We build belt-grinding cells for makers of brass taps, each laid out for one customer's hall.
We need a floor-mounted six-axis robot arm with its gripper, to hold tap levers against the belt. The grinder and control cabinet are ours.

1. Sixty arms a year, at a works cost near €19,000 each without the cabinet.
2. Payload of 16 kg at the tool flange, gripper included. Reach of at least 1,500 mm from the first axis to the wrist centre.
3. The first axis turns through at least 300°. The three main axes reach 130°/s and the wrist axes 200°/s. Positions repeat within ±0.1 mm.
4. The belt pushes the work with 100 N and drags it sideways with 60 N, in any attitude.
5. A lever weighs 0.4 kg, is about 90 mm long and 80 mm high, and has a socket 20.2 x 25 mm, 35 mm deep. Its whole outside must be free for grinding. It must stay held when the cell stops. We supply air at 6 bar.
6. Tool face to ISO 9409-1-50-4-M6, for other grippers.
7. Brass dust and splashed water: IP65.
8. The standing part, with its connectors, fits a floor area of 750 x 750 mm on workshop concrete. The whole weighs no more than 400 kg.
9. On site, a spare arm must replace another without the path being taught anew.
10. Our cabinet has six 220 V servo drives and 24 V for brakes. Its cables end in two size 16B plugs.
11. An overrun at full speed on the three main axes must not break a main part of the structure. Positions survive two years without power.
12. The maker has machining, sheet-metal, welding and paint shops, and can buy forgings, extrusions, mouldings, castings of all kinds, gears and heat treatment.

**Design reasoning**

**1. What the loads ask of each axis**

The worst case is the arm stretched level. I estimate 52 kg for the lower arm, 45 kg for elbow and forearm, and 13 kg for the wrist.

| Axis | Needed, N m | Rated / peak, N m |
|---|---|---|
| J2 | payload 16 x 9.81 x 1.64 = 257, links about 730 | 1,470 / 3,900 |
| J3 | payload 150, links about 170 | 412 / 1,030 |
| J4 | belt 66, weight 24 | 70 / 200 |
| J5 | belt 66, weight 24 | 51 / 98 |
| J6 | belt 117 N x 0.13 m = 15 | 30 / 85 |

At the lever's far corner the belt acts about 0.56 m from the wrist centre. Push and drag together are 117 N, so 117 x 0.56 = 66 N m if both fall on one axis. With the arm stretched they add 117 x 2.015 = 236 N m on J2, which makes 1,223, and 117 x 1.335 = 156 N m on J3, which makes 476.

J1 carries no weight but must accelerate an estimated 210 kg m², its rotor and gears included. Its 2,000 N m peak reaches 148°/s in 210 x 2.58 / 2,000 = 0.27 s.

**2. Reach without a linkage**

The shoulder stands 210 mm ahead of J1, the lower arm is 680 mm long, and the wrist centre lies 750 mm along a forearm offset by 195 mm. That gives 210 + 680 + 775 = 1,665 mm.

A parallel linkage would put the J3 motor low, but adds a rod and more bearings in brass dust. J3 already has torque in hand with its motor at the elbow.

**3. A lower arm on one side only**

A fork round the shoulder would need a second bearing and would box in the J2 motor. I hang the arm on one side, on the reducers' own main bearings, so it bolts on from outside.

The price is twist. About 74 kg beyond the elbow acts some 160 mm beside the arm: 74 x 9.81 x 0.16 = 116 N m. The arm is therefore a closed box, 164 mm wide at its waist and 124 mm deep, with 5.5 mm walls, thicker at the back under the stop lugs. The cables run inside it.

**4. Cables through the first joint**

A motor on the J1 axis would block the middle and send the cables outside. Instead it stands behind the shoulder and drives a hollow cycloidal reducer through 28 and 89 teeth: 89/28 x 36.75 = 116.8:1.

Fourteen cables pass a steel sleeve with an acetal liner of 49 mm bore. About 1.15 m lies free in the base, so 165° of turn twists it by about 143° a metre.

**5. Keeping motors away from the belt**

A J5 or J6 motor at the wrist would add 160 to 180 mm of length beside a barrel of 118 mm, just where the belt runs. All three wrist motors therefore stand behind the elbow and drive three concentric shafts:

- J4: tube, 32 mm outside and 24 mm bore, to a 50:1 strain wave reducer.
- J5: tube, 22 mm outside and 13.6 mm bore, to a bevel pair and a 50:1 reducer.
- J6: 12 mm hardened shafting, to bevels, three spur gears of 35 teeth and an 80:1 reducer.

A bush in the J5 tube steadies the J6 shaft. The wrist axes are coupled, so the controller must add the turns of J4 and J5.

**6. Iron low down, aluminium beyond the elbow**

Base, turret and lower arm are ductile iron for stiffness. Elbow, forearm, wrist body and tilting housing are A356, which spares J2 and J3 and helps to keep the whole under 400 kg. The forearm, 110 mm outside and 96 mm inside, carries about 180 N m at the tube's rear end: 180,000 / 54,900 = 3.3 MPa. Stiffness sets its size.

The cost aim decides the process. Sixty sets a year pay for patterns and cores, but not for dies. Weldments would need many plates, stress relief and the same machining. The castings get 1.5° draft and mostly 2 to 3 mm of stock on machined faces. Both bores of J2, and both of J3, are cut in one set-up, because each motor carries its reducer's input gear.

Cost also limits the motors to two frame sizes, 130 and 80 mm, and the reducers to stock frames with our screw patterns.

**7. Stops that spare the castings**

- J1: a pin under the turret meets a padded mild steel block keyed into the base. An overrun of about 700 J should crush the pad and bend the block's 22 mm neck. Both are then renewed.
- J2 and J3: polyurethane pads on the lower arm meet cast ledges, so no stop is fixed to a reducer. A J2 pad should take 500 J at half thickness, against about 480 J from the loaded arm. While the pad gives 21 mm, 155 mm from the axis, the arm's weight adds up to 987 x 0.021 / 0.155 = 134 J, which makes 614 J. A pad that took this in 21 mm would peak near 2 x 614 / 0.021 = 58 kN, as its force climbs from nothing; that is 9.1 kN m about J2, and J1's main bearing bears 4.9. A block that crushes at a steady 4.2 kN m needs only 480 / (4,200 - 987) x 155 = 23 mm. A J3 pad meets 135 J from the loaded forearm and 320 x 0.019 / 0.118 = 52 J from its fall, which makes 187 J. A pad with a face of 33 x 26 mm would take 145 J, 42 J too little. Ours have 33 x 38 mm and should take 145 x 38 / 26 = 212 J.

**8. A foot that lets arms be exchanged**

The floor plate stays on eight 12 mm screw anchors. An emergency stop brings about 4.2 kN m to J1's bearing; with the same moment at the floor, tilting about the plate's edge, a far anchor sees 4,200 x 0.564 / 1.12 = 2.1 kN, without counting the arm's weight. What the anchors hold in workshop concrete, at their depth, must be checked against their maker's data. Eight M16 screws hold the base. One dowel fits a hole and the other a slot, so the base returns to its place. Every axis has reamed holes for a zero gauge.

**9. Holding a lever from inside**

Two steel fingers spread in the socket. Their tips are 20 mm wide and 10 mm thick, and the socket's flats take the belt's torque. A bought air gripper gives 500 N a jaw. With the valve's coil dead, the jaws still spread.

A plain gripper would let the lever go if the air failed. Ours is bought with springs that spread the jaws with at least 100 N each. At a friction of 0.1 they hold 2 x 100 x 0.1 = 20 N, against the lever's 4 N. They make the body 76 mm long instead of 52, which adds about 5 N m to the load on J5.

**10. Dust, supply and memory**

O-rings and gaskets seal the fixed joints; lip seals and the reducers' own seals shut the turning ones. Where a seal runs on a long tube, a hardened ring is pressed on, so the tube itself needs no hardening. The connector box carries two 16B sockets. Two lithium cells on its outer lid keep the turn counts for an estimated 1,000 days, and one can be changed while the other holds. Every motor has a brake; J2's holds 15 x 121 = 1,815 N m.

**Making**

- Main housings and connector box: sand cast, machined, painted with seats masked.
- Spur gears: 16MnCr5, hobbed, case-hardened, bores ground.
- Shafts, sleeve and rings: turned, with running surfaces ground.
- Floor plate: flame-cut, welded to its pads, ground flat and drilled.
- Panels, post and gaskets: laser cut. Fingers: laser cut, then milled.
- Bought: motors, reducers, bevel gears, bearings, seals, gripper and connectors.

**Assembly and service**

1. Fit the J1 reducer and stop pin to the turret, then the base, sleeve, box and harness while the base is open below.
2. Set this on the floor plate, close the connector box and fit the J1 motor.
3. Fit the J2 reducer and motor, the lower arm with its pads, and the elbow with the J3 reducer, then the J3 motor.
4. Build the forearm with its shafts on the bench and bolt it on. The J5 tube's rear ring is pressed on in place, as it cannot pass the J4 tube.
5. Fit the wrist, shim the bevels, then add the tilting housing, gear case and tool flange.
6. Fit the wrist motors, draw in the cables, grease, set zeros and fit the gripper.

Screw plugs give access for grease.

**Check against the brief**

The model below still lacks the changes called for under 4 and 11; both must be in it before it is released.

1. Cost: not costed; the parts list must be priced against the €19,000 before release. Sand castings, stock reducer frames and two motor frames serve it. Volume: suits these processes.
2. Payload: met at the flange, where J2 needs 987 of 1,470 N m and J3 320 of 412. With 16 kg, J5 allows its centre about 80 mm further out. Reach: met, 1,665 mm.
3. Turn and speed: met, 330°, 148 and 222°/s. Repeatability: to be tested; J1's spur pair alone has 0.2 mm of backlash, about 0.2 minutes of arc at the axis. At full reach that is 0.1 mm, half the allowed band, so the play of all six axes must be added up at the lever, and gears set closer if it is too much.
4. Belt load: missed as continuous duty in every attitude. The worst 90 N m exceeds the ratings of J5 and J4, though not their peaks; J5's has only 9% in hand on an estimated weight, which must be worked out from the model. J4 and J5 must get reducers and motors rated for at least 99 N m, a tenth more. A larger J5 reducer would widen the wrist, and its room beside the belt has to be worked out; until then long passes must let the belt push against the hand's weight, and others must be short. J3 is also over its 412 N m if the belt pushes down on the stretched arm with a full 16 kg. Its load with the gripper as drawn has to be worked out, and its reducer and motor enlarged if that is too much as well.
5. Lever: free outside, met. Held at a stop: met, by air and, if that fails, by the gripper's springs. The grip under the belt's load is to be tested.
6. Tool face: met.
7. IP65: to be tested.
8. Floor area: met, about 665 x 596 mm without the cabinet's plugs. These have 85 mm left, and their hoods and cable bends are still to be checked for it. Mass: met, estimated at 325 kg.
9. Exchange: to be tested.
10. Cabinet: sockets and voltage met; the drives for J4 and J5, and for J3 if its motor grows, must be checked against their larger motors.
11. Overrun: not met by the sums for J2, and to be tested once that is mended. The J2 pad has only 4% in hand, before the arm's fall is counted, and is 114 J short with it; a J3 pad has 13% in hand with the forearm's fall. Crush blocks of steady force, renewed after an overrun, must replace the J2 pads, as larger pads would overload J1's bearing. A block that gives way at 4,200 / 0.155 = 27,000 N over at least 23 mm, in the room of a pad, has to be worked out and tried. The force of the J2 and J3 stops on the ledges, J1's bearing and the anchors also remains to be worked out, as does the force that bends J1's block and loads its pin and the base. Memory: to be tested, estimated at 1,000 days.
12. Shop: met, but for the battery's circuit board and the nickel plating, anodising and blackening, which must be ordered outside.

One limit goes to the controller: an emergency stop uses 4,200 of the 4,900 N m that J1's main bearing then bears, but in work it may carry only 2,450 N m, and the ramps must stay below that.

design.py (build123d, millimetres) builds the pieces and their assembly, and ends with product, the parts list, where each made piece names the folder of its shop programs. Its other words: bodies: what moves as one, the first standing still; joins: how the copies of a body hold; joints: a tree, each at 0 in the pose drawn; loose: taken away before the rest moves; couples: gears, screws, belts and cables; cables: drawn only; order: each copy with the way it comes from, and how far; show: about six seconds of the product at work; stands: false if it is held, hung or bolted down; mounted: what a wall, door or bench holds; yearly: how many are made in a year; spec: the ratings, loads, sizes and flows of such a product; drives: what moves each axis; tools: tool points with their payload; tolerances: datums, sizes and fits that matter, by piece. Part 1 of 5:

FILE: design.py
"""Six-axis grinding robot arm for 16 kg, on its floor plate, with an internal gripper."""
import math
from collections import defaultdict, namedtuple
from functools import cache
from itertools import accumulate

from build123d import *


WAYS = {"+x": (1, 0, 0), "-x": (-1, 0, 0), "+y": (0, 1, 0), "-y": (0, -1, 0), "+z": (0, 0, 1), "-z": (0, 0, -1)}
CENTRE = ((0, 0),)


def facing(way, x=0, y=0, z=0, turn=0):
    """A plane through (x, y, z) that looks along way, turned about that way."""
    plane = Plane((x, y, z), x_dir=WAYS["+z" if "x" in way else "+x"], z_dir=WAYS[way])
    return Plane(plane.location * Rot(0, 0, turn))


def polar(radius, angle):
    return radius * math.cos(math.radians(angle)), radius * math.sin(math.radians(angle))


def ring(pcd, count, start=0, without=()):
    return tuple(polar(pcd / 2, start + 360 * k / count) for k in range(count) if k not in without)


def three_groups(pcd, count, step):
    return tuple(polar(pcd / 2, 120 * group + step * (k - (count - 1) / 2)) for group in range(3) for k in range(count))


def corners(x, y, cx=0, cy=0):
    return (cx + x, cy + y), (cx - x, cy + y), (cx - x, cy - y), (cx + x, cy - y)


def oblong(x0, x1, y0, y1, r):
    """The corner circles of a rounded rectangle."""
    return (x1 - r, y1 - r, r), (x0 + r, y1 - r, r), (x0 + r, y0 + r, r), (x1 - r, y0 + r, r)


def sector(inner, outer, half, short, middle, corner=3):
    """Part of a ring; its ends are parallel to the radii at half to each side of middle, and stop short of them."""
    ends = [(r, half - math.degrees(math.asin((short + corner) / r))) for r in (outer - corner, inner + corner)]
    return *((*polar(r, middle - a), corner) for r, a in ends[::-1]), (0, 0, outer), *((*polar(r, middle + a), corner) for r, a in ends), (0, 0, -inner)


# Machined features. Each lies under a plane that looks out of the metal, and clears what stands up to "above" over it.
Holes = namedtuple("Holes", "name face spots d depth kind point", defaults=["through", None])  # or blind, tap, tap through, ream, ream through
Seat = namedtuple("Seat", "name face d depth above inner spots fit", defaults=[0, 5, 0, CENTRE, False])
Flat = namedtuple("Flat", "name face length width above", defaults=[5])
Slot = namedtuple("Slot", "name face start end width depth bent", defaults=[False])  # bent: an arc about the plane's origin
Groove = namedtuple("Groove", "name face d width")  # in a bore; the plane is its lower flank
Pocket = namedtuple("Pocket", "name face circles depth")
Rim = namedtuple("Rim", "name face spot")  # a chamfer round the outside of the face that lies at this spot
Mouth = namedtuple("Mouth", "name face d side", defaults=[1])  # a chamfer where a seat's wall meets the cast skin at this face; side is -1 round an island
# A turned piece: steps (diameter, up to z) from z = 0, outside and inside. cone: the outer step that ends in a lead-in, how far its radius falls there, and over what length.
Turned = namedtuple("Turned", "outside inside cone", defaults=[(), None])
Gear = namedtuple("Gear", "module teeth z0 z1 blank bore key set_screw backlash")
Key = namedtuple("Key", "width height length in_shaft in_hub")
MotorFrame = namedtuple("MotorFrame", "side diagonal flange pilot pilot_h pcd screw shaft shaft_l key end_screw rotor brake cap cap_l socket")
Plug = namedtuple("Plug", "thread per_inch d long")
Motor = namedtuple("Motor", "frame stator plug")
Dowel = namedtuple("Dowel", "piece d long seat")
Reducer = namedtuple("Reducer", "flange flange_t body depth top out out_z case_spots case_screw sunk out_holes quill dowel dowel_r out_thread", defaults=[0])
Pad = namedtuple("Pad", "piece wide high thick screws")

# ---------------------------------------------------------------- Axes and pose
SHOULDER_X, SHOULDER_Z = 210, 505  # J2 from J1 and from the floor
ARM_L = 680  # J2 to J3
ELBOW_OFFSET = 195  # J3 to the forearm's axis
FOREARM_L = 750  # J3 to the wrist centre, along the forearm
POSE = {"J1": 50, "J2": 4.5, "J3": 33, "J4": 8, "J5": -97, "J6": 0}
TRAVEL = {"J1": (-165, 165), "J2": (-60, 88), "J3": (-88, 60), "J4": (-175, 175), "J5": (-125, 120), "J6": (-360, 360)}
BASE = Rot(0, 0, -POSE["J1"])
TURRET = Location()
ARM = Pos(SHOULDER_X, 0, SHOULDER_Z) * Rot(0, POSE["J2"], 0)
ELBOW = ARM * Pos(0, 0, ARM_L) * Rot(0, POSE["J3"], 0)
WRIST = ELBOW * Pos(FOREARM_L, 0, ELBOW_OFFSET) * Rot(POSE["J4"], 0, 0)
HAND = WRIST * Rot(0, POSE["J5"], 0)

# ---------------------------------------------------------------- Shop standards
DRAFT, STOCK = 1.5, 3  # on castings
TAPER = math.tan(math.radians(DRAFT))
LEAD_IN, EDGE, CONE_L = 0.5, 0.3, 3  # chamfers of seats and of turned edges, and the length of the cone that opens a seal's lip
RIM_BREAK, CAST_ROUND = 0.5, 2  # edges that a hand meets: the chamfer of a cut one, and the radius of a cast one
PLAY, TIGHT = 0.04, 0.03  # a pilot's clearance and a press fit's interference, both on the shaft
SEAT_UNDER = 0.01  # how much a bearing's seat is under its outer ring: the middle of an M7 fit
DRILL_POINT, JIG_POINT = 140, 118  # carbide and high-speed steel drills
PITCH = {3: 0.5, 4: 0.7, 5: 0.8, 6: 1, 8: 1.25, 10: 1.5, 12: 1.75, 16: 2, 20: 2.5}
PLUGS = {10: (1, 8, 14, 3, 5), 24: (1.5, 14, 29, 4, 12), 36: (1.5, 16, 42, 5, 19)}  # DIN 908: pitch, length, collar, its height, socket
CLEAR = {3: 3.4, 4: 4.5, 5: 5.5, 6: 6.6, 8: 9, 10: 11, 12: 13.5, 16: 18}
HEADS = {3: (5.5, 2.5), 4: (7, 3), 5: (8.5, 4), 6: (10, 5), 8: (13, 6), 10: (16, 8), 12: (18, 10), 16: (24, 14)}  # ISO 4762: head, socket
WASHERS = {4: (4.3, 12, 1.6), 5: (5.5, 18, 2), 8: (9, 28, 3)}  # DIN 7349 and ISO 7094
TOOTHED_WASHER, BONDED_SEAL, SPACER_RING = (6.4, 11, 0.7), (8.7, 14, 1), (5, 10, 2)  # bore, outside, thickness
CIRCLIP_T, CIRCLIP_B, CIRCLIP_GAP, CIRCLIP_GROOVE_D, CIRCLIP_GROOVE_W = 1.75, 4.1, 7.1, 44.5, 1.85  # DIN 472, for a bore of 42
BEARINGS = {"6000": (10, 26, 8), "6004": (20, 42, 12), "6006": (30, 55, 13), "6808": (40, 52, 7)}
WAVE_WASHER, WAVE_H, WAVE_FREE, WAVES = (21.4, 25.6, 0.3), 1.4, 2.5, 3  # for a 6000: bore, outside, sheet; its height as fitted and free
KEY_3, KEY_5, KEY_8 = Key(3, 3, 10, 1.8, 1.4), Key(5, 5, 20, 3, 2.3), Key(8, 7, 45, 4, 3.3)  # DIN 6885 A; the tube shafts, with walls of 3, take the smallest too
CORD, GLAND_W, GLAND_H = 2, 2.7, 1.5  # O-rings, and the step round a pilot that they lie in
LIP_SEALS = {"Lip seal": (60, 80, 8), "Lip seal 45": (45, 55, 5), "Lip seal 38": (38, 50, 7), "Lip seal 26x37": (26, 37, 7), "Lip seal 26x47": (26, 47, 7)}  # shaft, seat, width
SEAL_OVER = 0.08  # how much their rubber rims are over the seat
SHIMS, SHIM_T = {10: 16, 20: 28}, 0.5  # DIN 988: outside by bore. Each bevel gear's is picked from 0.3 to 0.7 to set its mesh
SMALL_DOWEL, LARGE_DOWEL = Dowel("Dowel pin", 6, 16, 5.98), Dowel("Dowel pin 12", 12, 24, 12 - TIGHT)  # beside a pilot a diamond pin of that size clocks the joint
ZERO_D, WRIST_ZERO_D = 8, 4  # each axis has a reamed hole on either side, and its gauge enters both at the axis's zero
CONDUIT_D, CLIP_H, HARNESS_CLAMP_H, CLIP_W, CLIP_FOOT = 40, 40, 44, 17, 7

# ---------------------------------------------------------------- Motors and reducers
# The reducers have the size and rating of the stock frames named. They are ordered sealed and with this arm's own screw and pin patterns
LARGE = MotorFrame(side=130, diagonal=165, flange=12, pilot=110, pilot_h=6, pcd=145, screw=8, shaft=24, shaft_l=55, key=KEY_8, end_screw=8, rotor=70, brake=50, cap=68, cap_l=30, socket=90)
SMALL = MotorFrame(side=80, diagonal=104, flange=10, pilot=70, pilot_h=4, pcd=90, screw=6, shaft=14, shaft_l=30, key=KEY_5, end_screw=5, rotor=38, brake=40, cap=62, cap_l=34, socket=74)
ENCODER_PLUG, POWER_PLUG, J2_PLUG = Plug(22.2, 20, 28, 76), Plug(31.75, 18, 37, 66), Plug(38.1, 18, 44, 72)  # MIL-DTL-5015 shells 14S, 20 and 24: 7/8, 1 1/4 and 1 1/2 UNEF
J1_MOTOR, J2_MOTOR, J3_MOTOR = Motor(LARGE, 120, POWER_PLUG), Motor(LARGE, 195, J2_PLUG), Motor(LARGE, 95, POWER_PLUG)
WRIST_MOTOR, J6_MOTOR = Motor(SMALL, 106, POWER_PLUG), Motor(SMALL, 88, POWER_PLUG)
SOCKET_L, SOCKET_BACK, CAP_SOCKET = 10, 19, 24  # a socket's thread; its place from the stator's end; its stand-off from the cap
J1_REDUCER = Reducer(flange=250, flange_t=22, body=206, depth=22, top=44, out=190, out_z=50, case_spots=ring(228, 16, without=(0, 8)), case_screw=10, sunk=0,
                     out_holes=((12, three_groups(150, 3, 22)),), quill=90, dowel=LARGE_DOWEL, dowel_r=78)
J2_REDUCER = Reducer(flange=276, flange_t=22, body=222, depth=22, top=55, out=206, out_z=62, case_spots=ring(254, 16, 11.25), case_screw=10, sunk=0,
                     out_holes=((12, three_groups(138, 2, 21)), (8, three_groups(186, 7, 10))), quill=38, dowel=LARGE_DOWEL, dowel_r=88)
J3_REDUCER = Reducer(flange=190, flange_t=16, body=150, depth=24, top=36, out=140, out_z=42, case_spots=ring(172, 16, 11.25), case_screw=8, sunk=0,
                     out_holes=((8, three_groups(124, 6, 15)),), quill=38, dowel=SMALL_DOWEL, dowel_r=58)
J4_REDUCER = Reducer(flange=147, flange_t=11, body=115, depth=32.5, top=21, out=97, out_z=25, case_spots=ring(132, 20, 9), case_screw=5, sunk=0,
                     out_holes=((5, ring(72, 12, 15)),), quill=44, dowel=SMALL_DOWEL, dowel_r=42, out_thread=7.5)
WRIST_REDUCER = Reducer(flange=116, flange_t=31, body=90, depth=12, top=31, out=88, out_z=34, case_spots=ring(104, 12, 15), case_screw=4, sunk=19.5,
                        out_holes=((6, three_groups(76, 3, 20)),), quill=16, dowel=SMALL_DOWEL, dowel_r=38)  # J5 has the long cup
J6_REDUCER = WRIST_REDUCER._replace(flange_t=16, top=16, out_z=19, sunk=4.5)  # and J6 the flat one
J1_HOLLOW, J4_HOLLOW, STUB_SHOULDER, STUB_L = 63, 36, -13, 14  # free bores; the wrist reducers' input stub
J1_FACE_Z, J1_MOTOR_ANGLE, J1_MOTOR_Z = 275, 130, 380
J2_FACE_Y, J2_MOTOR_Y, J3_FACE_Y, J3_MOTOR_Y = -28, 23, -56, 3
J4_FACE_X, J5_FACE_Y, J6_FACE_X = 563, -53, 143
J1_FACE = facing("-z", z=J1_FACE_Z, turn=-J1_MOTOR_ANGLE)  # on the turret
J2_FACE = facing("-y", SHOULDER_X, J2_FACE_Y, SHOULDER_Z, turn=-90)  # on the turret
J3_FACE = facing("-y", y=J3_FACE_Y, turn=-90)  # on the elbow
J5_FACE = facing("-y", y=J5_FACE_Y)  # on the wrist body
J6_FACE = facing("+x", J6_FACE_X)  # on the tilting housing


def along_forearm(x, turn=0):
    return facing("+x", x, 0, ELBOW_OFFSET, turn)


def pilot(d):
    """The spigot that slides into a bore of d."""
    return d - PLAY


def bearing_seat(face, size, deeper=0):
    _, outside, wide = BEARINGS[size]
    return Seat("bearing seat", face, outside - SEAT_UNDER, wide + deeper, fit=True)


def sealed_bore(name, face, d, depth):
    """A pilot bore with the step for its O-ring."""
    return [Seat(f"{name} O-ring step", face, d + 2 * GLAND_W, GLAND_H), Seat(f"{name} pilot bore", face.offset(-GLAND_H), d, depth - GLAND_H, fit=True)]


def ring_groove(face, bore):
    return Seat("O-ring groove", face, bore + 2 * GLAND_W, GLAND_H, above=0, inner=bore)


def seal_seat(face, seal, deeper=0):
    _, outside, wide = LIP_SEALS[seal]
    return Seat("seal seat", face, outside, wide + deeper, fit=True)


def dowel_holes(face, spots, dowel=SMALL_DOWEL):
    """A dowel's free half slides into these, and stops short of their floor."""
    return Holes("dowel holes", face, spots, dowel.d, dowel.long / 2 + 1, "ream")


def dowel_seats(face, spots, dowel=SMALL_DOWEL):
    """A dowel is pressed half in, to the floor of a hole that is reamed under its size."""
    return Holes("dowel seats", face, spots, dowel.seat, dowel.long / 2, "ream")


def output_dowel(reducer, side=1):
    """Between two groups of the output's screws; side is -1 as the mating face sees it."""
    return (polar(reducer.dowel_r, 60 * side),)


def output_dowel_hole(face, reducer):
    """The pin is pressed into the bare link on the bench and slides into the reducer, so that no press loads a main bearing."""
    return dowel_seats(face, output_dowel(reducer, -1), reducer.dowel)


def motor_seat(name, face, frame, depth):
    return [Seat(f"{name} face", face, frame.diagonal + 4, above=15), *sealed_bore(name, face, frame.pilot, depth),
            Holes(f"{name} threads", face, ring(frame.pcd, 4, 45), frame.screw, 2 * frame.screw, "tap")]


def reducer_seat(name, face, reducer, across, above=5):
    return [Seat(f"{name} face", face, across, above=above), *sealed_bore(name, face, reducer.body, reducer.depth + 1),
            Holes(f"{name} threads", face, reducer.case_spots, reducer.case_screw, 2 * reducer.case_screw + 2, "tap")]


def output_thread(reducer, d):
    return reducer.out_thread or 2 * d + 3


def grease_port(name, face, depth, above=5, d=10, sunk=0):
    """sunk is how far its face lies under the cast skin, where that edge is broken."""
    seat = Seat(f"{name} port face", face, PLUGS[d][2] + 4, above=above)
    return [seat, Holes(f"{name} port", face, CENTRE, d, depth, "port")] + [Mouth(f"edge of the {seat.name}", face.offset(sunk), seat.d)] * bool(sunk)


def spur(module, teeth, z0, z1, before, after, inside, key=None, set_screw=None, backlash=0.06):
    """A spur gear with teeth from z0 to z1, between the hub's steps before and after them; its share of the backlash is in modules."""
    return Gear(module, teeth, z0, z1, Turned((*before, (module * (teeth + 2), z1), *after), inside), min(d for d, _ in inside), key, set_screw, backlash)


def centres(a, b):
    return a.module * (a.teeth + b.teeth) / 2


def length(turned):
    return turned.outside[-1][1]


def span(steps, k):
    """Where step k of a turned piece starts and ends."""
    return steps[k - 1][1] if k else 0, steps[k][1]


def keyseat(d, z, key=KEY_3):
    half = (key.length - key.width) / 2
    return Slot("keyseat", facing("+x", d / 2, 0, z), (-half, 0), (half, 0), key.width, key.in_shaft)


def end_threads(turned, ends="-+"):
    return [Holes("end thread", facing(f"{end}z", z=length(turned) * (end == "+")), CENTRE, 4, 10, "tap") for end in ends]


# ---------------------------------------------------------------- Gears and shafts
J1_BACKLASH, BEVEL_BACKLASH = 0.05, 0.06  # of each gear, in modules: the J1 pair has 0.2 mm, which is 0.2 minutes of arc at the axis
GEAR_POSITION = 0.06  # the zone in which a bore that sets a gear's centre lies
CENTRE_GEAR = spur(2, 89, 0, 14, (), (), ((70, 14),), backlash=J1_BACKLASH)
J1_PINION = spur(2, 28, 54, 72, ((40, 54),), (), ((LARGE.shaft, 72),), KEY_8, backlash=J1_BACKLASH)
J4_PINION = spur(1.5, 44, 59, 71, ((25, 59),), (), ((SMALL.shaft, 71),), KEY_5)
J5_PINION = spur(1.5, 44, 33, 45, ((25, 33),), (), ((SMALL.shaft, 45),), KEY_5)
J6_PINION = spur(1, 26, 13, 26, ((23, 13),), (), ((SMALL.shaft, 26),), KEY_5)
J4_WHEEL = spur(1.5, 70, 0, 10, (), ((50, 40), (37, 42)), ((42, 13), (37, 20), (30, 42)), KEY_3, 34)  # the J5 shaft's rear bearing floats in it, as the forearm grows with heat
J5_WHEEL = spur(1.5, 70, 0, 10, (), ((36, 24), (26, 26)), ((26, 9), (20, 26)), KEY_3, 17)  # and the J6 shaft's rear bearing in this one
J6_WHEEL = spur(1, 26, 0, 10, (), ((16, 20),), ((10, 20),), KEY_3)
WRIST_GEAR = spur(1.5, 35, 4, 12, ((16, 4),), (), ((10, 12),), KEY_3)
IDLER_GEAR = spur(1.5, 35, 0, 9, (), (), ((23, 1), (26 - SEAT_UNDER, 9)))
CENTRE_GEAR_Z = 303
CENTRE_GEAR_HOLES = Holes("screw holes", facing("+z", z=CENTRE_GEAR.z1), ring(80, 6), CLEAR[5], CENTRE_GEAR.z1)
J1_MOTOR_XY = polar(centres(CENTRE_GEAR, J1_PINION), J1_MOTOR_ANGLE)
J1_MOTOR_FACE = facing("+z", *J1_MOTOR_XY, J1_MOTOR_Z, turn=180)
J2_MOTOR_FACE = facing("+y", SHOULDER_X, J2_MOTOR_Y, SHOULDER_Z, turn=180)
J3_MOTOR_TURN = -22.5
J3_MOTOR_FACE = facing("+y", y=J3_MOTOR_Y, turn=J3_MOTOR_TURN)
WRIST_MOTOR_X, WRIST_MOTOR_ANGLE = 45, 29.5
J4_MOTOR_FACE, J5_MOTOR_FACE = (facing("-x", WRIST_MOTOR_X, y, ELBOW_OFFSET + z) for z, y in (polar(centres(J4_WHEEL, J4_PINION), side * WRIST_MOTOR_ANGLE) for side in (-1, 1)))
J6_MOTOR_FACE = facing("-x", WRIST_MOTOR_X, 0, ELBOW_OFFSET - centres(J6_WHEEL, J6_PINION), turn=90)
J6_WHEEL_X, J5_WHEEL_X, J4_WHEEL_X = 64, 84, 110  # along the forearm, from J3
J6_SHAFT_X, J5_SHAFT_X, J4_SHAFT_X, COUPLING_X = 64.5, 93, 137, 507.5
# A hardened and plunge-ground ring is pressed on beside each bearing of the tube shafts. It is the bearing's shoulder and the track of the lip seal
TRACK_L = 13
J4_TRACK = Turned(((38, TRACK_L),), ((30, TRACK_L),), cone=(0, 1.5, CONE_L))
J5_TRACK = Turned(((26, TRACK_L),), ((20, TRACK_L),), cone=(0, 1.25, CONE_L))
J4_TRACK_Z, J5_TRACK_Z = 28, (29, 582)  # from each shaft's rear end
J4_SHAFT = Turned(((30, J4_TRACK_Z), (30 + TIGHT, J4_TRACK_Z + TRACK_L), (32, COUPLING_X - J4_SHAFT_X), (30 - PLAY / 2, 386)), ((24, 386),))
J5_SHAFT = Turned(((20, J5_TRACK_Z[0]), (20 + TIGHT, J5_TRACK_Z[0] + TRACK_L), (22, J5_TRACK_Z[1]), (20 + TIGHT, J5_TRACK_Z[1] + TRACK_L), (20, 623)), ((13.6, 623),))
# A bush in the J5 shaft steadies the J6 shaft, which is hardened and ground shafting, so that it stays far under its whirling speed
BUSH, BUSH_Z = (12, 14, 15), 148  # bore, outside, length; its depth in the tube
BUSH_HOLES = [Holes("way of the bush", facing("-z"), CENTRE, BUSH[1] + 0.1, BUSH_Z, "blind"), Holes("bush seat", facing("-z"), CENTRE, BUSH[1], BUSH_Z + BUSH[2], "ream")]
J6_SHAFT = Turned(((10, 27.5), (12, 652.5), (10, 674.5)))
CROSS_SHAFT = Turned(((10, 22), (13, 52), (10, 71.5)))
J4_SHAFT_KEYS, J5_SHAFT_KEYS, J6_SHAFT_KEYS, CROSS_SHAFT_KEYS = (8, 378.5), (8, 615), (8, 667.5), (7, 65.5)
COUPLING = Turned(((60, 19),), ((30, 16), (54, 19)))
COUPLING_CUTS = [Holes("screw holes", facing("-z"), ring(45, 6), CLEAR[4], 16), Holes("set screw thread", facing("+y", 0, 30, 8), CENTRE, 4, 15, "tap through")]
# Bevel gears: module, teeth, face width, then front and back face from the apex, and the hub. The back includes the shim. They are bought, with ground straight teeth and their bores finished to order
Bevel = namedtuple("Bevel", "module teeth width front back hub bore")
SMALL_BEVEL, J5_BEVEL_WHEEL, J5_BEVEL_PINION = Bevel(1.5, 20, 7, 10.5, 25, 16, 10), Bevel(2, 30, 10, 25, 40, 24, 10), Bevel(2, 30, 10, 25, 50, 35, 20)
BEVEL_SET_SCREW = 38  # from the apex
CROSS_X = 2 * centres(WRIST_GEAR, IDLER_GEAR)  # the second cross shaft, from J5
CROSS_SHAFT_Y, CARTRIDGE_Y, WRIST_GEAR_Y = 11, 25, 71
WARM = 0.02  # what a seat of 40 in aluminium loses on steel at 65 C
# The bearing next to a cross shaft's bevel gear is pressed in and locates it. The other slides in its seat, on a wave washer that pulls the way the bevel pushes
CROSS_SEATS = ((26 - SEAT_UNDER, 8), (22, 38 - WAVE_H))
# The cartridge is pressed in only between its two bearing seats, so that these stay at size. Its collar lies shut in between the housing and a shoulder of the gear case
CARTRIDGE = Turned(((39.8, 10), (40 + TIGHT + 2 * WARM, 30), (45, 38), (36, 46)), (*CROSS_SEATS, (26, 46)))
COLLAR_PLAY = 0.06
# The trunnion is the far pivot of J5 and the track of its seal, and is screwed down by its flange
TRUNNION_FLANGE_D, TRUNNION_FLANGE_T, TRUNNION_SCREWS, TRUNNION_SUNK = 68, 7, ring(57, 6, 30), 4.5
TRUNNION = Turned(((39.8, 9), (40 - PLAY / 4, 30 - TRUNNION_FLANGE_T), (TRUNNION_FLANGE_D, 30), (45, 41), (40 + SEAT_UNDER, 48)), (*CROSS_SEATS, (26, 48)), cone=(3, 1.5, CONE_L))
TRUNNION_TOP = facing("+z", z=TRUNNION.outside[2][1])
TRUNNION_CUTS = [Seat("counterbores", TRUNNION_TOP, 8, TRUNNION_SUNK, above=0, spots=TRUNNION_SCREWS), Holes("screw holes", TRUNNION_TOP, TRUNNION_SCREWS, CLEAR[4], TRUNNION_FLANGE_T)]
IDLER_PIN = Turned(((10 + TIGHT, 14), (14, 16), (10, 23.5)))

# ---------------------------------------------------------------- Floor plate and base
PLATE_X, PLATE_Y, PLATE_T, PLATE_CORNER = 290, 298, 30, 62
PAD_FROM, PAD_T = 165, 5  # a pad is welded under each corner, within the height PLATE_T
PLATE_OUTLINE = tuple((sx * x, sy * y, 20) for sx, sy in corners(1, 1) for x, y in ((PLATE_X - 20, PLATE_Y - PLATE_CORNER), (PLATE_X - PLATE_CORNER, PLATE_Y - 20))[::sx * sy])
FOOT_BOLTS = corners(180, 226) + corners(212, 190)
ANCHORS = corners(192, 283) + corners(274, 190)
ANCHOR_D, ANCHOR_L, ANCHOR_HEAD = 12, 30, 28  # the length in the floor is left off
FOOT_DOWELS, PLATE_STOCK = corners(218, 246)[::2], 0.4  # two pins set the base on the plate, whose top is ground flat after welding
PLATE_TOP = facing("+z", z=PLATE_T - PAD_T)
PLATE_CUTS = [Holes("anchor holes", PLATE_TOP, ANCHORS, CLEAR[ANCHOR_D], PLATE_T - PAD_T), Holes("foot threads", PLATE_TOP, FOOT_BOLTS, 16, PLATE_T - PAD_T, "tap through"),
              dowel_seats(PLATE_TOP, FOOT_DOWELS, LARGE_DOWEL)]
PAD_OUTLINE = ((PAD_FROM + 3, PAD_FROM + 3, 3), (PLATE_X - 3, PAD_FROM + 3, 3), *PLATE_OUTLINE[:2], (PAD_FROM + 3, PLATE_Y - 3, 3))
BASE_PARTING = PLATE_T + 4  # the drum stands clear of the plate, on its feet
DRUM_R, DRUM_TOP, BASE_WALL, BASE_ROOF = 227, 176, 9, 11
DRUM_PAD, DRUM_PAD_H, DRUM_PAD_ANGLES = oblong(140, 200, -14, 14, 5), 3, [side * (33.75 + 22.5 * k) for side in (-1, 1) for k in range(6)]
FOOT_TOP, SILL_TOP, FOOT_RIB_TOP = 59, 52, 88
SILL = oblong(-234, 234, -243, 243, 30)
FOOT = ((236, 246, 22), (160, 256, 12), (118, 190, 12), (190, 108, 12), (246, 146, 12))
FOOT_RIBS = (((108, 192, 8), (148, 257, 8)), ((200, 100, 8), (247, 134, 8)))
J1_BOSS_R, J1_BOSS_TOP, J1_BOSS_WALL, J1_DECK = 103, 229, 12, 18
J1_OUT_FACE = facing("-z", z=J1_FACE_Z - J1_REDUCER.out_z, turn=60)
RECESS_X, RECESS_Z, DRAIN_Z, DRAIN_X, DRAIN_D = 146, 102, 157, 57, 8
DECK_RING = 126  # an O-ring that keeps the grease from the J1 output's screws
RECESS = ((RECESS_X + 11, 24, 12), (RECESS_X + 11, -24, 12), (260, -62, 12), (260, 62, 12))
# The boss's wall runs on under the roof as a ring, and ribs that deepen outward tie the ring to the drum
BASE_RIB_ANGLES, BASE_RIB_T, BASE_RING_Z, BASE_RIB_Z = [side * angle for side in (-1, 1) for angle in (45, 67.5, 112.5, 135)], 10, 128, 100
BOX_X, BOX_Z, BOX_W, BOX_H, BOX_D, BOX_WALL = -264, 104, 380, 116, 76, 5
BOX_FACE = facing("-x", BOX_X, 0, BOX_Z, turn=-90)
BOX_BOLTS, CABLE_PORT, BOX_PAD_T = corners(48, 24), 56, 15
BOX_EARTH = (-52, 0)  # one screw bonds the box and the base
STOP_R, STOP_PAD_Z = 216, 166  # the J1 stop pin's circle, and the floor of the pocket that keys the block which it meets
BASE_CLAMP_FACE = facing("-z", -160, 0, BOX_Z + HARNESS_CLAMP_H, turn=90)
SLEEVE = Turned(((84, 5), (60 - PLAY, 132)), ((54, 132),), cone=(1, 1.5, CONE_L))
SLEEVE_LINER = Turned(((62, 4), (54.1, 20), (53.8, 128)), ((49, 128),))  # keeps the harness off the steel
SLEEVE_HOLES = Holes("screw holes", facing("-z"), ring(73, 4, 75), CLEAR[5], 5)
STOP_BLOCK_W, STOP_BLOCK_L, STOP_BLOCK_FOOT, STOP_BLOCK_T, STOP_BLOCK_H = 42, 126, 13, 42, 91
STOP_NECK_R = 10  # a groove in each side leaves a neck; an overrun at full speed crushes the pad and bends the neck over, and pad and block are then renewed
STOP_BLOCK_X, STOP_BLOCK_BOLTS = -209, ((5, 45), (5, -45))
STOP_POCKET = tuple((0, side * (STOP_BLOCK_L - STOP_BLOCK_W) / 2, STOP_BLOCK_W / 2) for side in (-1, 1))
STOP_BLOCK_OUTLINE = tuple((x, y, r - 0.1) for x, y, r in STOP_POCKET)
J1_PAD = (40, 20, 12)  # the stops' pads are polyurethane of 95 Shore A: width, height, thickness
STOP_BLOCK_CUTS = [*(Flat("step", facing("+z", 0, side * (STOP_BLOCK_T + STOP_BLOCK_L) / 2, STOP_BLOCK_FOOT), STOP_BLOCK_W + 4, STOP_BLOCK_L, STOP_BLOCK_H) for side in (-1, 1)),
                   *(Slot("neck", facing("+x", STOP_BLOCK_W / 2, side * STOP_BLOCK_T / 2), (STOP_BLOCK_FOOT + STOP_NECK_R, 0), (STOP_BLOCK_H - J1_PAD[1] - STOP_NECK_R, 0), 2 * STOP_NECK_R, STOP_BLOCK_W) for side in (-1, 1)),
                   Holes("screw holes", facing("-z"), STOP_BLOCK_BOLTS, CLEAR[12], STOP_BLOCK_FOOT)]
J1_ZERO = (polar(192, DRUM_PAD_ANGLES[7]),)
DRUM_PAD_HOLES = tuple(polar(188, angle) for angle in DRUM_PAD_ANGLES if angle != DRUM_PAD_ANGLES[7])
BASE_TOOLING = Holes("tooling holes", facing("+z", z=DRUM_TOP + DRUM_PAD_H), tuple(polar(150, a) for a in DRUM_PAD_ANGLES), CLEAR[6], DRUM_PAD_H + BASE_ROOF + 1)
J1_PIN_HOLE = output_dowel_hole(facing("+z", z=J1_OUT_FACE.origin.Z, turn=-60), J1_REDUCER)
DOWEL_SLOT_ENDS = [(math.hypot(*FOOT_DOWELS[1]) + end, 0) for end in (-1, 1)]  # the rear dowel stands in a slot that points at the front one
BASE_CUTS = [
    *(Flat("soles", facing("-z", x, 0, PLATE_T, turn=90), 550, 156) for x in (-181, 181)),
    Slot("dowel slot", Plane((0, 0, PLATE_T), x_dir=(*FOOT_DOWELS[1], 0), z_dir=WAYS["-z"]), *DOWEL_SLOT_ENDS, LARGE_DOWEL.d + PLAY, FOOT_TOP + 3 - PLATE_T),
    Seat("underside of the deck", J1_OUT_FACE.offset(J1_DECK), 86),
    Seat("spot faces", J1_OUT_FACE.offset(J1_DECK), 22, spots=J1_REDUCER.out_holes[0][1]),
    Holes("sleeve threads", J1_OUT_FACE.offset(J1_DECK), SLEEVE_HOLES.spots, 5, 13, "tap"),
    Seat("sleeve O-ring step", J1_OUT_FACE.offset(J1_DECK), 60 + 2 * GLAND_W, GLAND_H),  # the sleeve's flange squeezes this ring
    Seat("clamp face", BASE_CLAMP_FACE, 36), Holes("clamp thread", BASE_CLAMP_FACE, CENTRE, 8, 11, "tap"),
    Seat("top of the boss", facing("+z", z=J1_BOSS_TOP), 2 * J1_BOSS_R + 8),
    Seat("J1 output pilot", facing("+z", z=J1_BOSS_TOP), J1_REDUCER.out, J1_BOSS_TOP - J1_OUT_FACE.origin.Z, fit=True),
    Seat("sleeve bore", facing("+z", z=J1_OUT_FACE.origin.Z), 60, J1_DECK + 1, fit=True),
    J1_PIN_HOLE,
    Holes("J1 output holes", facing("+z", z=J1_OUT_FACE.origin.Z, turn=60), J1_REDUCER.out_holes[0][1], CLEAR[12], J1_DECK),
    Holes("grease way", facing("+z", DRAIN_X, 0, J1_OUT_FACE.origin.Z), CENTRE, DRAIN_D, 80, "blind"),
    ring_groove(facing("+z", z=J1_OUT_FACE.origin.Z), DECK_RING),
    Seat("foot spot faces", facing("+z", z=FOOT_TOP), 30, spots=FOOT_BOLTS),
    Pocket("stop seat", facing("+z", STOP_BLOCK_X, 0, DRUM_TOP + 1), STOP_POCKET, DRUM_TOP + 1 - STOP_PAD_Z),
    Holes("stop threads", facing("+z", STOP_BLOCK_X, 0, STOP_PAD_Z), STOP_BLOCK_BOLTS, 12, 20, "tap"),
    Holes("zero hole", facing("+z", z=DRUM_TOP + DRUM_PAD_H), J1_ZERO, ZERO_D, 8, "ream")]
BOX_SEAT = Slot("box face", facing("+z", BOX_X - 10, 0, BOX_Z + 44), (0, -84), (0, 84), 20, BOX_Z + 45 - BASE_PARTING)
BASE_HOLES = [
    Holes("pad threads", facing("+z", z=DRUM_TOP + DRUM_PAD_H), DRUM_PAD_HOLES, 8, 8, "tap"),
    Holes("foot holes", facing("+z", z=FOOT_TOP), FOOT_BOLTS, CLEAR[16], FOOT_TOP - PLATE_T),
    Holes("jacking threads", facing("+z", z=FOOT_TOP + 2), [(x, -y) for x, y in FOOT_DOWELS], 12, FOOT_TOP + 2 - PLATE_T, "tap through"),
    Holes("dowel hole", facing("+z", z=FOOT_TOP + 2), FOOT_DOWELS[:1], LARGE_DOWEL.d, FOOT_TOP + 2 - PLATE_T, "ream through"),
    Holes("box threads", BOX_FACE, BOX_BOLTS, 8, BOX_PAD_T + 4, "tap through"), Holes("earth thread", BOX_FACE, (BOX_EARTH,), 6, BOX_PAD_T + 4, "tap through"),
    Holes("drain way", facing("+x", RECESS_X, 0, DRAIN_Z), CENTRE, DRAIN_D, RECESS_X - DRAIN_X + 3, "blind"),
    Holes("drain port", facing("+x", RECESS_X, 0, DRAIN_Z), CENTRE, 24, 17, "port")]

# ---------------------------------------------------------------- Connector box
BOX_FLOOR, GASKET_T, PANEL_T, LID_T = 5, 3, 4, 6
GASKET_GAP = SPACER_RING[2]  # the screws clamp through spacer rings, which leave the foam squeezed by a third
BOX_OUTLINE = oblong(-BOX_W / 2, BOX_W / 2, -BOX_H / 2, BOX_H / 2, 10)
RATING_OUTLINE, RATING_T, RATING_Z = oblong(-27, 27, -26, 26, 3), 1, 34
RATING_FACE = Plane((BOX_W / 2 - (BOX_D + 2 - RATING_Z) * TAPER, 16, RATING_Z), x_dir=WAYS["+y"], z_dir=(1, 0, -TAPER))
PANEL_SCREWS = corners(BOX_W / 2 - 8, BOX_H / 2 - 8) + corners(60, BOX_H / 2 - 8)
BOX_CUTS = [Flat("back", facing("-z"), BOX_W + 4, BOX_H + 4), Flat("rim", facing("+z", z=BOX_D), BOX_W + 12, BOX_H + 12),
            Seat("cable port", facing("-z"), CABLE_PORT, BOX_FLOOR + 3), Holes("screw holes", facing("-z"), BOX_BOLTS, CLEAR[8], BOX_FLOOR + 2),
            Holes("earth hole", facing("-z"), (BOX_EARTH,), CLEAR[6], BOX_FLOOR + 2), Seat("earth face", facing("+z", *BOX_EARTH, BOX_FLOOR), 44),
            Seat("spot faces", facing("+z", z=BOX_FLOOR), 22, spots=BOX_BOLTS), Holes("panel threads", facing("+z", z=BOX_D), PANEL_SCREWS, 5, 14, "tap")]
PANEL_FACE = BOX_FACE.offset(BOX_D + GASKET_GAP)
INLET_X, INLET_CUTOUT, INLET_FLANGE, INLET_H, INLET_SCREWS = (-84, 33), (86, 35), (113, 43, 4), 29, corners(51.5, 16)  # size 16B bulkhead housings
EARTH_AT, BOARD_AT, BOARD_W, BOARD_H, BOARD_T, STANDOFF_L = (-165, 0), (134, 0), 64, 66, 1.6, 12
BOARD_OUTLINE = oblong(-BOARD_W / 2, BOARD_W / 2, -BOARD_H / 2, BOARD_H / 2, 2)
BOARD_HOLES, BOARD_PLUG_X, INSERT_L = corners(28, 29), -26, 14
CELL_X, CELL_PLUS_Y, PEG_D = (-4, 14), 26, 2.64  # two AA holders, each located by two pegs
HOLDER_PEGS = [(x + side * 6, side * 23.25) for x in CELL_X for side in (-1, 1)]
LID_OUTLINE, LID_SCREWS = oblong(-41, 41, -50, 50, 8), corners(25, 42)  # the board comes out on this lid for a change of cells
LID_WINDOW = [(x, y, r + 1) for x, y, r in BOARD_OUTLINE]
LID_THREADS = Holes("standoff threads", facing("-z"), BOARD_HOLES, 3, LID_T, "tap through")
PANEL_WINDOWS = [oblong(x - INLET_CUTOUT[0] / 2, x + INLET_CUTOUT[0] / 2, -INLET_CUTOUT[1] / 2, INLET_CUTOUT[1] / 2, 3) for x in INLET_X] + [[(BOARD_AT[0] + x, y, r) for x, y, r in LID_WINDOW]]
# The harness's cables and their diameters, in the order in which they lie round a grommet
CABLE_D = {"J6 power": 7, "J5 power": 7, "J3 power": 8, "J4 power": 7, "earth": 4, "J2 power": 10, "J2 encoder": 5.5, "J1 power": 9,
           "J1 encoder": 5.5, "valve": 5, "J3 encoder": 5.5, "J4 encoder": 5.5, "J5 encoder": 5.5, "J6 encoder": 5.5}
LANE_R, LANE_START, GATHERED = 19.5, 50, 0.74  # between the clamps the bundle is laced up to that share of its size
LANE_WEB = (2 * math.pi * LANE_R - sum(CABLE_D.values())) / len(CABLE_D)
LANES = {name: LANE_START + math.degrees((run - (d + LANE_WEB) / 2) / LANE_R) for (name, d), run in zip(CABLE_D.items(), accumulate(d + LANE_WEB for d in CABLE_D.values()))}
GROMMET_D, GROMMET_T, GROMMET_SLIT = CABLE_PORT + 1, 10, 0.15  # each hole is slit to the rim, so that finished cables are laid in; the bore squeezes the slits shut
GROMMET_GRIP, TOP_GROMMET_Z, TOP_GROMMET_TURN = 0.7, 346, 130  # how much its holes are under the cables; the grommet that turns with the turret
GASKET_WINDOW = oblong(6 - BOX_W / 2, BOX_W / 2 - 6, 16 - BOX_H / 2, BOX_H / 2 - 16, 6)
PANEL_RIMS = [Rim("outer edge", facing("+z", z=PANEL_T), (0, BOX_H / 2 - 2))]
PANEL_THREADS = [Holes("inlet threads", facing("+z", z=PANEL_T), tuple((x + u, v) for x in INLET_X for u, v in INLET_SCREWS), 4, PANEL_T, "tap through"),
                 Holes("lid threads", facing("+z", *BOARD_AT, PANEL_T), LID_SCREWS, 4, PANEL_T, "tap through"),
                 Holes("earth thread", facing("+z", z=PANEL_T), (EARTH_AT,), 6, PANEL_T, "tap through")]

# ---------------------------------------------------------------- Turret
SKIRT_R, SKIRT_Z = 183, 197
TURRET_DISC = ((0, SKIRT_Z - STOCK), (SKIRT_R, SKIRT_Z - STOCK), (SKIRT_R, 289, 4), (215, 291, 4), (215, 302, 7), (100, 318), (0, 318))  # radius, height, rounding
TURRET_ROOM = ((0, 190), (177.5, 190), (177, 300, 6), (125, 307, 5), (124, 272), (100, 272), (100, 327, 4), (52, 329, 4), (48, 325), (25, 325), (25, 350), (0, 350))
GEAR_DECK_X, GEAR_DECK = -40, ((0, 300), (152, 300), (149, 333, 9), (0, 339))
SHOULDER_R, SHOULDER_NEAR, SHOULDER_FAR = 148, 58, 66
SHOULDER = ((SHOULDER_X, SHOULDER_Z, SHOULDER_R), (60, 318, 12), (226, 312, 14))
SHOULDER_POCKET = ((SHOULDER_X, SHOULDER_Z, -SHOULDER_R + 1), (75, 410, 10), (69, 353, 10), (220, 335, 17))
NOSE, NOSE_W = oblong(140, 247, 290, 312, 7), 74
STRUT_Y, STRUT_T = -35, 21
STRUT = ((130, 545, 58), (22, 462, 80), (-60, 385, 50), (-116, 325, 8), (70, 325, 8))
STRUT_WINDOW = ((16, 476, 27), (-30, 415, 24), (-50, 364, 20), (-22, 398, 42))
STOP_BOSS_D, STOP_BOSS_Z = 44, 260
STOP_SEAT = Seat("stop pin seat", facing("-z", STOP_R, 0, STOP_BOSS_Z), 28, 20, fit=True)
STOP_THREAD = Holes("stop pin thread", STOP_SEAT.face.offset(-STOP_SEAT.depth), CENTRE, 24, 24, "port")  # M24 x 1.5; the pin is drawn up to 300 N m with thread lock
STOP_PIN = Turned(((32, 44), (39, 67), (pilot(STOP_SEAT.d), 86), (STOP_THREAD.d, 108)), cone=(3, 1, 1))  # its collar meets the stop block's pad, close under the boss
STOP_RELIEF = Seat("thread relief", facing("+z", z=STOP_PIN.outside[2][1]), STOP_THREAD.d + 1, above=3, inner=21.7)
STOP_PIN_FLATS = [Flat("spanner flat", facing(f"{sign}x", side * 18, 0, 55, turn=90), 30, 40) for sign, side in (("+", 1), ("-", -1))]
J1_FILLER, J2_PORTS = facing("+z", -82, -10, 336), [facing("+y", SHOULDER_X, 4, SHOULDER_Z + z) for z in (-102, 102)]  # each grease room has a way in and a way out
TURRET_CLAMP_FACE = facing("-x", HARNESS_CLAMP_H, 0, TOP_GROMMET_Z + 10, turn=90)
TURRET_CLIP_FACE = Plane((15, -46, 410), x_dir=WAYS["+z"], z_dir=(*polar(1, 165), 0))  # the conduit ends in the strut's window
# The shoulder's rim is left out where the arm's lug passes. Its pads meet the turret itself: forward the ledge of the gusset, backward a land on the strut's upper edge
LEDGE_ANGLE, LEDGE_Y, LAND_ANGLE, LAND_OUT, LAND_Y, J2_SEAT_D = -32, -92, 118, 133, (-17, -54), 279
LEDGE_FRAME, LAND_FRAME = facing("-y", SHOULDER_X, 0, SHOULDER_Z, LEDGE_ANGLE), facing("-y", SHOULDER_X, LAND_Y[0], SHOULDER_Z, LAND_ANGLE)
J2_WAY = sector(120, 170, 91, 0, LEDGE_ANGLE + 89)
LEDGE, GUSSET = ((171, -4, 4), (130, -4, 4), (122, -40, 4), (154, -40, 4)), ((167, -12, 5), (132, -12, 5), (118, -62, 5), (120, -142, 8))
LAND = oblong(LAND_OUT - 22, LAND_OUT, 103, 201, 4)
J2_ZERO, ZERO_LUG_R, J2_ZERO_L = (39, 162), 11, 24  # from J2
J2_ZERO_FACE = facing("+y", SHOULDER_X + J2_ZERO[0], J2_ZERO_L, SHOULDER_Z + J2_ZERO[1])
TURRET_TOOLING = Holes("tooling holes", facing("+z", z=308), tuple(polar(200, a) for a in (30, 70, 100, 160)), CLEAR[6], 20)
TURRET_SINKS = [*(Mouth("countersink", facing(way, *spot, z), TURRET_TOOLING.d) for way, z in (("+z", 304), ("-z", 290)) for spot in TURRET_TOOLING.spots),
                Mouth("countersink", facing("+z", *J1_ZERO[0], 305), ZERO_D), Mouth("countersink", J2_ZERO_FACE, ZERO_D)]
TURRET_CUTS = [
    Seat("edge of the skirt", facing("-z", z=SKIRT_Z), 2 * SKIRT_R + 38, inner=2 * SKIRT_R - 38),
    *reducer_seat("J1 reducer", J1_FACE, J1_REDUCER, 256),
    Seat("seal face", facing("-z", z=326.5), 90),
    seal_seat(facing("-z", z=326.5), "Lip seal"),
    Seat("sleeve opening", facing("-z", z=326.5), 64, 9),
    Seat("grommet bore", facing("-z", z=335.5), CABLE_PORT, 11, fit=True),  # it is true to the reducer's bore, and the J1 motor's bore is set out from it
    Seat("stop pin face", STOP_SEAT.face, STOP_BOSS_D + 6), STOP_SEAT, STOP_THREAD,
    *motor_seat("J1 motor", J1_MOTOR_FACE, LARGE, 9),
    Seat("pinion room", J1_MOTOR_FACE, 64, 93),
    *grease_port("J1", J1_FILLER, 12),
    *reducer_seat("J2 reducer", J2_FACE, J2_REDUCER, J2_SEAT_D, above=J2_FACE_Y - LEDGE_Y + 1),
    *motor_seat("J2 motor", J2_MOTOR_FACE, LARGE, 26), Mouth("rim of the J2 motor face", J2_MOTOR_FACE, 168.5, -1),
    *(cut for face in J2_PORTS for cut in grease_port("J2", face, 10, sunk=1)),
    Holes("J2 zero hole", J2_ZERO_FACE, CENTRE, ZERO_D, J2_ZERO_L, "ream through")]
TURRET_RIMS = [Rim("rim of the skirt", facing("-z", z=SKIRT_Z), (SKIRT_R - 2, 0)), Rim("rim of the J1 motor face", J1_MOTOR_FACE, (LARGE.side / 2, 0))]
TURRET_HOLES = [Holes("J1 zero hole", TURRET_TOOLING.face, J1_ZERO, ZERO_D, TURRET_TOOLING.depth, "ream through"),
                *(Holes("clamp thread", face, CENTRE, 8, 11, "tap") for face in (TURRET_CLAMP_FACE, TURRET_CLIP_FACE))]

# ---------------------------------------------------------------- Lower arm
ARM_BACK, ARM_CREASE, ARM_FRONT, ARM_BEVEL, ARM_WALL = -98, -185, -222, 26, 5.5
ARM_HALF, LOWER_EYE_R, UPPER_EYE_R, LOWER_BLEND, UPPER_BLEND = 82, 126, 101, 230, 400
ARM_SIDE = ((-140, -114), (175, ARM_FRONT, 200), (552, ARM_FRONT, 150), (680, -160, 300), (795, -120))  # height, y, rounding
LOWER_POCKET, UPPER_POCKET = ((0, 0, 110), (0, 132, 36)), ((0, ARM_L, 85), (0, 592, 35))
J2_FLOOR, J3_FLOOR = 18, 14
J2_OUT_FACE = facing("-y", y=J2_FACE_Y - J2_REDUCER.out_z, turn=-90)
J3_OUT_FACE = facing("-y", 0, J3_FACE_Y - J3_REDUCER.out_z, ARM_L, turn=-90)
J2_COLLAR_Y, J3_COLLAR_Y, J3_COLLAR_R, J2_LUG_Y, J3_LUG_Y = -84, -93, 79, -7, -56
# Two lugs on the arm's back each carry two pads of polyurethane, 95 Shore A, which meet the turret's and the elbow's casting just past the range.
# At half its thickness a J2 pad has taken 500 J and a J3 pad 212 J; the stretched arm with 16 kg and its rotors bring 480 and 135 J at full speed, and its fall adds 134 and 52 J
J2_PAD, J3_PAD = Pad("J2 stop pad", 85, 30, 42, ((-25, 0), (25, 0))), Pad("Stop pad", 33, 38, 38, CENTRE)
PAD_GRIP, J2_MARGIN, J3_MARGIN = 8, 2, 3  # the pad under its screws' heads; degrees past the range
J2_FORE_ANGLE, J2_AFT_ANGLE = LEDGE_ANGLE + TRAVEL["J2"][1] + J2_MARGIN - 90, LAND_ANGLE + TRAVEL["J2"][0] - J2_MARGIN - 180  # the ways the pads look
J2_FORE_OUT, J2_AFT_OUT = -ARM_BACK * TAPER, (LAND_Y[0] - ARM_BACK) * TAPER - LAND_OUT
J3_LUG_ANGLE, J3_LUG_HALF, J3_PAD_R = -78, 29, 118  # the lug's middle, and from there to each pad's face


def lug_foot(pad, angle, out=0, z=0):
    """On the arm's back, at the foot of a pad's seat. The pad looks along x, and its face lies out from the axis at the height z."""
    return Plane(facing("-y", 0, ARM_BACK, z, angle).location * Pos(out - pad.thick, 0))


def pad_seat(foot, along, high, turn=0):
    """It leans with the lug's draft, as the face that the pad meets does."""
    return Plane(foot.location * Rot(0, 90 + DRAFT, 0) * Pos(high, along) * Rot(0, 0, turn))


def pad_holes(pad):
    top = facing("+z", z=pad.thick)
    return [Holes("screw holes", top, pad.screws, CLEAR[6], pad.thick), Seat("counterbores", top, 11, pad.thick - PAD_GRIP, spots=pad.screws)]


J2_FORE_FOOT, J2_AFT_FOOT = lug_foot(J2_PAD, J2_FORE_ANGLE, J2_FORE_OUT), lug_foot(J2_PAD, J2_AFT_ANGLE, J2_AFT_OUT)
J2_LUG = (J2_FORE_FOOT, ((-3, 141.5, 3), (-6, 193, 6), (-40, 193, 6), (-42, 152, 4))), (J2_AFT_FOOT, oblong(-22, 0, -201, -60, 4))
J2_LUG_RIBS, LUG_RIB_T = (((56, 188), (68, 280)), ((-55, 260), (-68, 340))), 16
J3_LUG = sector(102, 147, J3_LUG_HALF, J3_PAD.thick, J3_LUG_ANGLE)
LUG_BEDS = ((0, 0), (0, 12), (335, 12), (375, 0)), ((470, 0), (520, 16), (ARM_L, 16), (ARM_L, 0))  # the back is thicker under the lugs: height, thickness
PAD_SEATS = [(J2_PAD, pad_seat(J2_FORE_FOOT, 157, 48)), (J2_PAD, pad_seat(J2_AFT_FOOT, -152, 62, 90)),
             *((J3_PAD, pad_seat(lug_foot(J3_PAD, J3_LUG_ANGLE + side * (J3_LUG_HALF + 90), z=ARM_L), -side * J3_PAD_R, 24)) for side in (-1, 1))]

J3_ZERO = polar(116, J3_LUG_ANGLE)
J2_LUG_TOP, J3_LUG_TOP = facing("+y", 0, J2_LUG_Y, 216), facing("+y", J3_ZERO[0], J3_LUG_Y, ARM_L + J3_ZERO[1])
ARM_ZEROS = facing("+y", J2_ZERO[0], J2_LUG_Y, J2_ZERO[1]), J3_LUG_TOP
ARM_EARTH = facing("-y", 0, J2_OUT_FACE.origin.Y - J2_FLOOR, 90)
CLIP_FACES = facing("-y", 0, J2_OUT_FACE.origin.Y - J2_FLOOR, 70), facing("-y", 0, J3_OUT_FACE.origin.Y - J3_FLOOR, 600)
ARM_TOOLING = Holes("tooling holes", facing("-y", y=ARM_BACK - 16), corners(24, 230, 0, 362), CLEAR[6], 16)
J2_PIN_HOLE, J3_PIN_HOLE = output_dowel_hole(facing("+y", y=J2_OUT_FACE.origin.Y, turn=90), J2_REDUCER), output_dowel_hole(facing("+y", 0, J3_OUT_FACE.origin.Y, ARM_L, turn=90), J3_REDUCER)
ARM_SCREW_FACES = Seat("J2 screw face", J2_OUT_FACE.offset(J2_FLOOR), 204, inner=108), Seat("J3 screw face", J3_OUT_FACE.offset(J3_FLOOR), 144, inner=40)
ARM_RIMS = [*(Rim(f"edge of the {axis} lug", face, (ZERO_D, 0)) for axis, face in zip(("J2", "J3"), ARM_ZEROS)),
            Rim("rim of the J2 collar", facing("+y", y=J2_COLLAR_Y), (J2_REDUCER.out / 2 + 2, 0)), Rim("rim of the J3 collar", facing("+y", 0, J3_COLLAR_Y, ARM_L), (J3_COLLAR_R - 2, 0))]
ARM_CUTS = [
    Seat("top of the J2 lug", J2_LUG_TOP, 176), Seat("top of the J3 lug", J3_LUG_TOP, 90),
    Seat("J2 collar", facing("+y", y=J2_COLLAR_Y), J2_REDUCER.body + 4),
    Seat("J2 output pilot", facing("+y", y=J2_COLLAR_Y), J2_REDUCER.out, 6, fit=True),
    Seat("J3 collar", facing("+y", 0, J3_COLLAR_Y, ARM_L), 2 * J3_COLLAR_R + 6),
    Seat("J3 output pilot", facing("+y", 0, J3_COLLAR_Y, ARM_L), J3_REDUCER.out, 5, fit=True),
    *ARM_SCREW_FACES, *(Mouth(f"edge of the {seat.name}", seat.face.offset(2), d, side) for seat in ARM_SCREW_FACES for d, side in ((seat.d, 1), (seat.inner, -1))),
    Seat("clip face", CLIP_FACES[1], 36),
    *(Holes("J2 output holes", facing("+y", y=J2_OUT_FACE.origin.Y, turn=90), spots, CLEAR[d], J2_FLOOR + 2) for d, spots in J2_REDUCER.out_holes),
    *(Holes("J3 output holes", facing("+y", 0, J3_OUT_FACE.origin.Y, ARM_L, turn=90), spots, CLEAR[d], J3_FLOOR + 2) for d, spots in J3_REDUCER.out_holes),
    J2_PIN_HOLE, J3_PIN_HOLE,
    *(Holes("zero hole", face, CENTRE, ZERO_D, 8, "ream") for face in ARM_ZEROS), *(Holes("pad threads", seat, pad.screws, 6, 14, "tap") for pad, seat in PAD_SEATS),
    Holes("earth thread", ARM_EARTH, CENTRE, 6, J2_FLOOR, "tap through"),
    Holes("clip thread", CLIP_FACES[0], CENTRE, 8, 11, "tap"), Holes("clip thread", CLIP_FACES[1], CENTRE, 8, J3_FLOOR, "tap through")]

# ---------------------------------------------------------------- Elbow housing and forearm
ELBOW_R, ELBOW_HALF, ELBOW_TOP, FLANGE_X, FLANGE_R, FLANGE_T = 103, 86, 345, 175, 100, 23
ELBOW_NECK = ((0, 0, ELBOW_R), (135, 62, 14), (135, 104, 14), (52, 106, 12))
ELBOW_WEB, ELBOW_WEB_Y = ((0, 0, ELBOW_R - 3), (100, 100, 10), (58, 197, 10)), -56
ELBOW_POCKET = ((0, 0, -ELBOW_R - 2), (104, 46, 7), (132, 66, 7), (132, 92, 7), (72, 92, 7))
GEARBOX_LOWER, GEARBOX_UPPER = oblong(41, 152, 106, 250, 12), oblong(40, 153, 226, 332, 12)
GEARBOX_RIDGES = oblong(43, 68, 310, ELBOW_TOP + 4, 7), oblong(128, 152, 310, ELBOW_TOP + 4, 7)
J3_WAY_Y, J3_LEDGE_Y, J3_SEAT_D = -50, -90, 197
J3_WAY_HALF, J3_WAY_MIDDLE = J3_LUG_HALF + (TRAVEL["J3"][1] - TRAVEL["J3"][0]) / 2 + J3_MARGIN, J3_LUG_ANGLE + sum(TRAVEL["J3"]) / 2
J3_WAY = sector(80, 170, J3_WAY_HALF, 0, J3_WAY_MIDDLE)
J3_LEDGE, J3_TOOTH = oblong(86, 137, -12, 12, 5), ((135, 1, 5), (88, 1, 5), (70, -48, 5), (82, -54, 5), (135, -10, 5))
J3_LEDGE_FRAMES = [facing("-y", turn=J3_WAY_MIDDLE + side * J3_WAY_HALF) for side in (1, -1)]
J3_ZERO_L = -J3_WAY_Y
GEARBOX_ROOM_X = 62, 141
FOREARM_PILOT, FOREARM_BOLTS, FOREARM_DOWEL = 120, ring(172, 16, 11.25), ring(172, 1)
POST_FACE, POST_SCREWS = facing("+z", 98, 0, ELBOW_TOP), corners(42, 24)
ELBOW_CLIP_FACE = facing("+x", 153, -52, 74)
GEARBOX_PORTS = facing("+y", 105, ELBOW_HALF + 3, 270), facing("+y", 105, ELBOW_HALF - 1, 155)
J3_PORTS = facing("-z", 0, -24, 2 - ELBOW_R), facing("-x", 2 - ELBOW_R, -24)
ELBOW_TOOLING = Holes("tooling holes", facing("+y", y=J3_MOTOR_Y + 2), ring(180, 4, 45) + ring(180, 4, 67.5), CLEAR[5], J3_MOTOR_Y + 6 - J3_FACE_Y)
FOREARM_PIN_HOLE = dowel_seats(along_forearm(FLANGE_X), FOREARM_DOWEL)
ELBOW_CUTS = [
    *reducer_seat("J3 reducer", J3_FACE, J3_REDUCER, J3_SEAT_D, above=J3_FACE_Y - J3_LEDGE_Y + 1),
    Holes("tooling holes", facing("-y", y=-ELBOW_HALF - 4), ((57, 240), (57, 316)), 5, 6, "blind"),
    *motor_seat("J3 motor", J3_MOTOR_FACE, LARGE, 25),
    *(cut for face in GEARBOX_PORTS for cut in grease_port("gearbox", face, 12, sunk=1)),
    *(cut for face, sunk in zip(J3_PORTS, (0, 3)) for cut in (*grease_port("J3", face, 11, sunk=sunk), Holes("J3 grease way", face, CENTRE, 6, 32, "blind"))),  # the zero lug shields the lower port
    *motor_seat("J4 motor", J4_MOTOR_FACE, SMALL, 19), *motor_seat("J5 motor", J5_MOTOR_FACE, SMALL, 19), *motor_seat("J6 motor", J6_MOTOR_FACE, SMALL, 19),
    Seat("forearm face", along_forearm(FLANGE_X), 2 * FLANGE_R + 6, above=7), *sealed_bore("forearm", along_forearm(FLANGE_X), FOREARM_PILOT, 38),
    Holes("forearm threads", along_forearm(FLANGE_X), FOREARM_BOLTS, 10, 20, "tap"), FOREARM_PIN_HOLE,
    Holes("zero hole", facing("-y", y=-J3_ZERO_L), (J3_ZERO,), ZERO_D, J3_ZERO_L, "ream through"),
    Seat("clip face", ELBOW_CLIP_FACE, 44), Holes("clip thread", ELBOW_CLIP_FACE, CENTRE, 8, 11, "tap"),
    Flat("top pads", POST_FACE, 120, 180), Holes("post threads", POST_FACE, POST_SCREWS, 6, 14, "tap")]
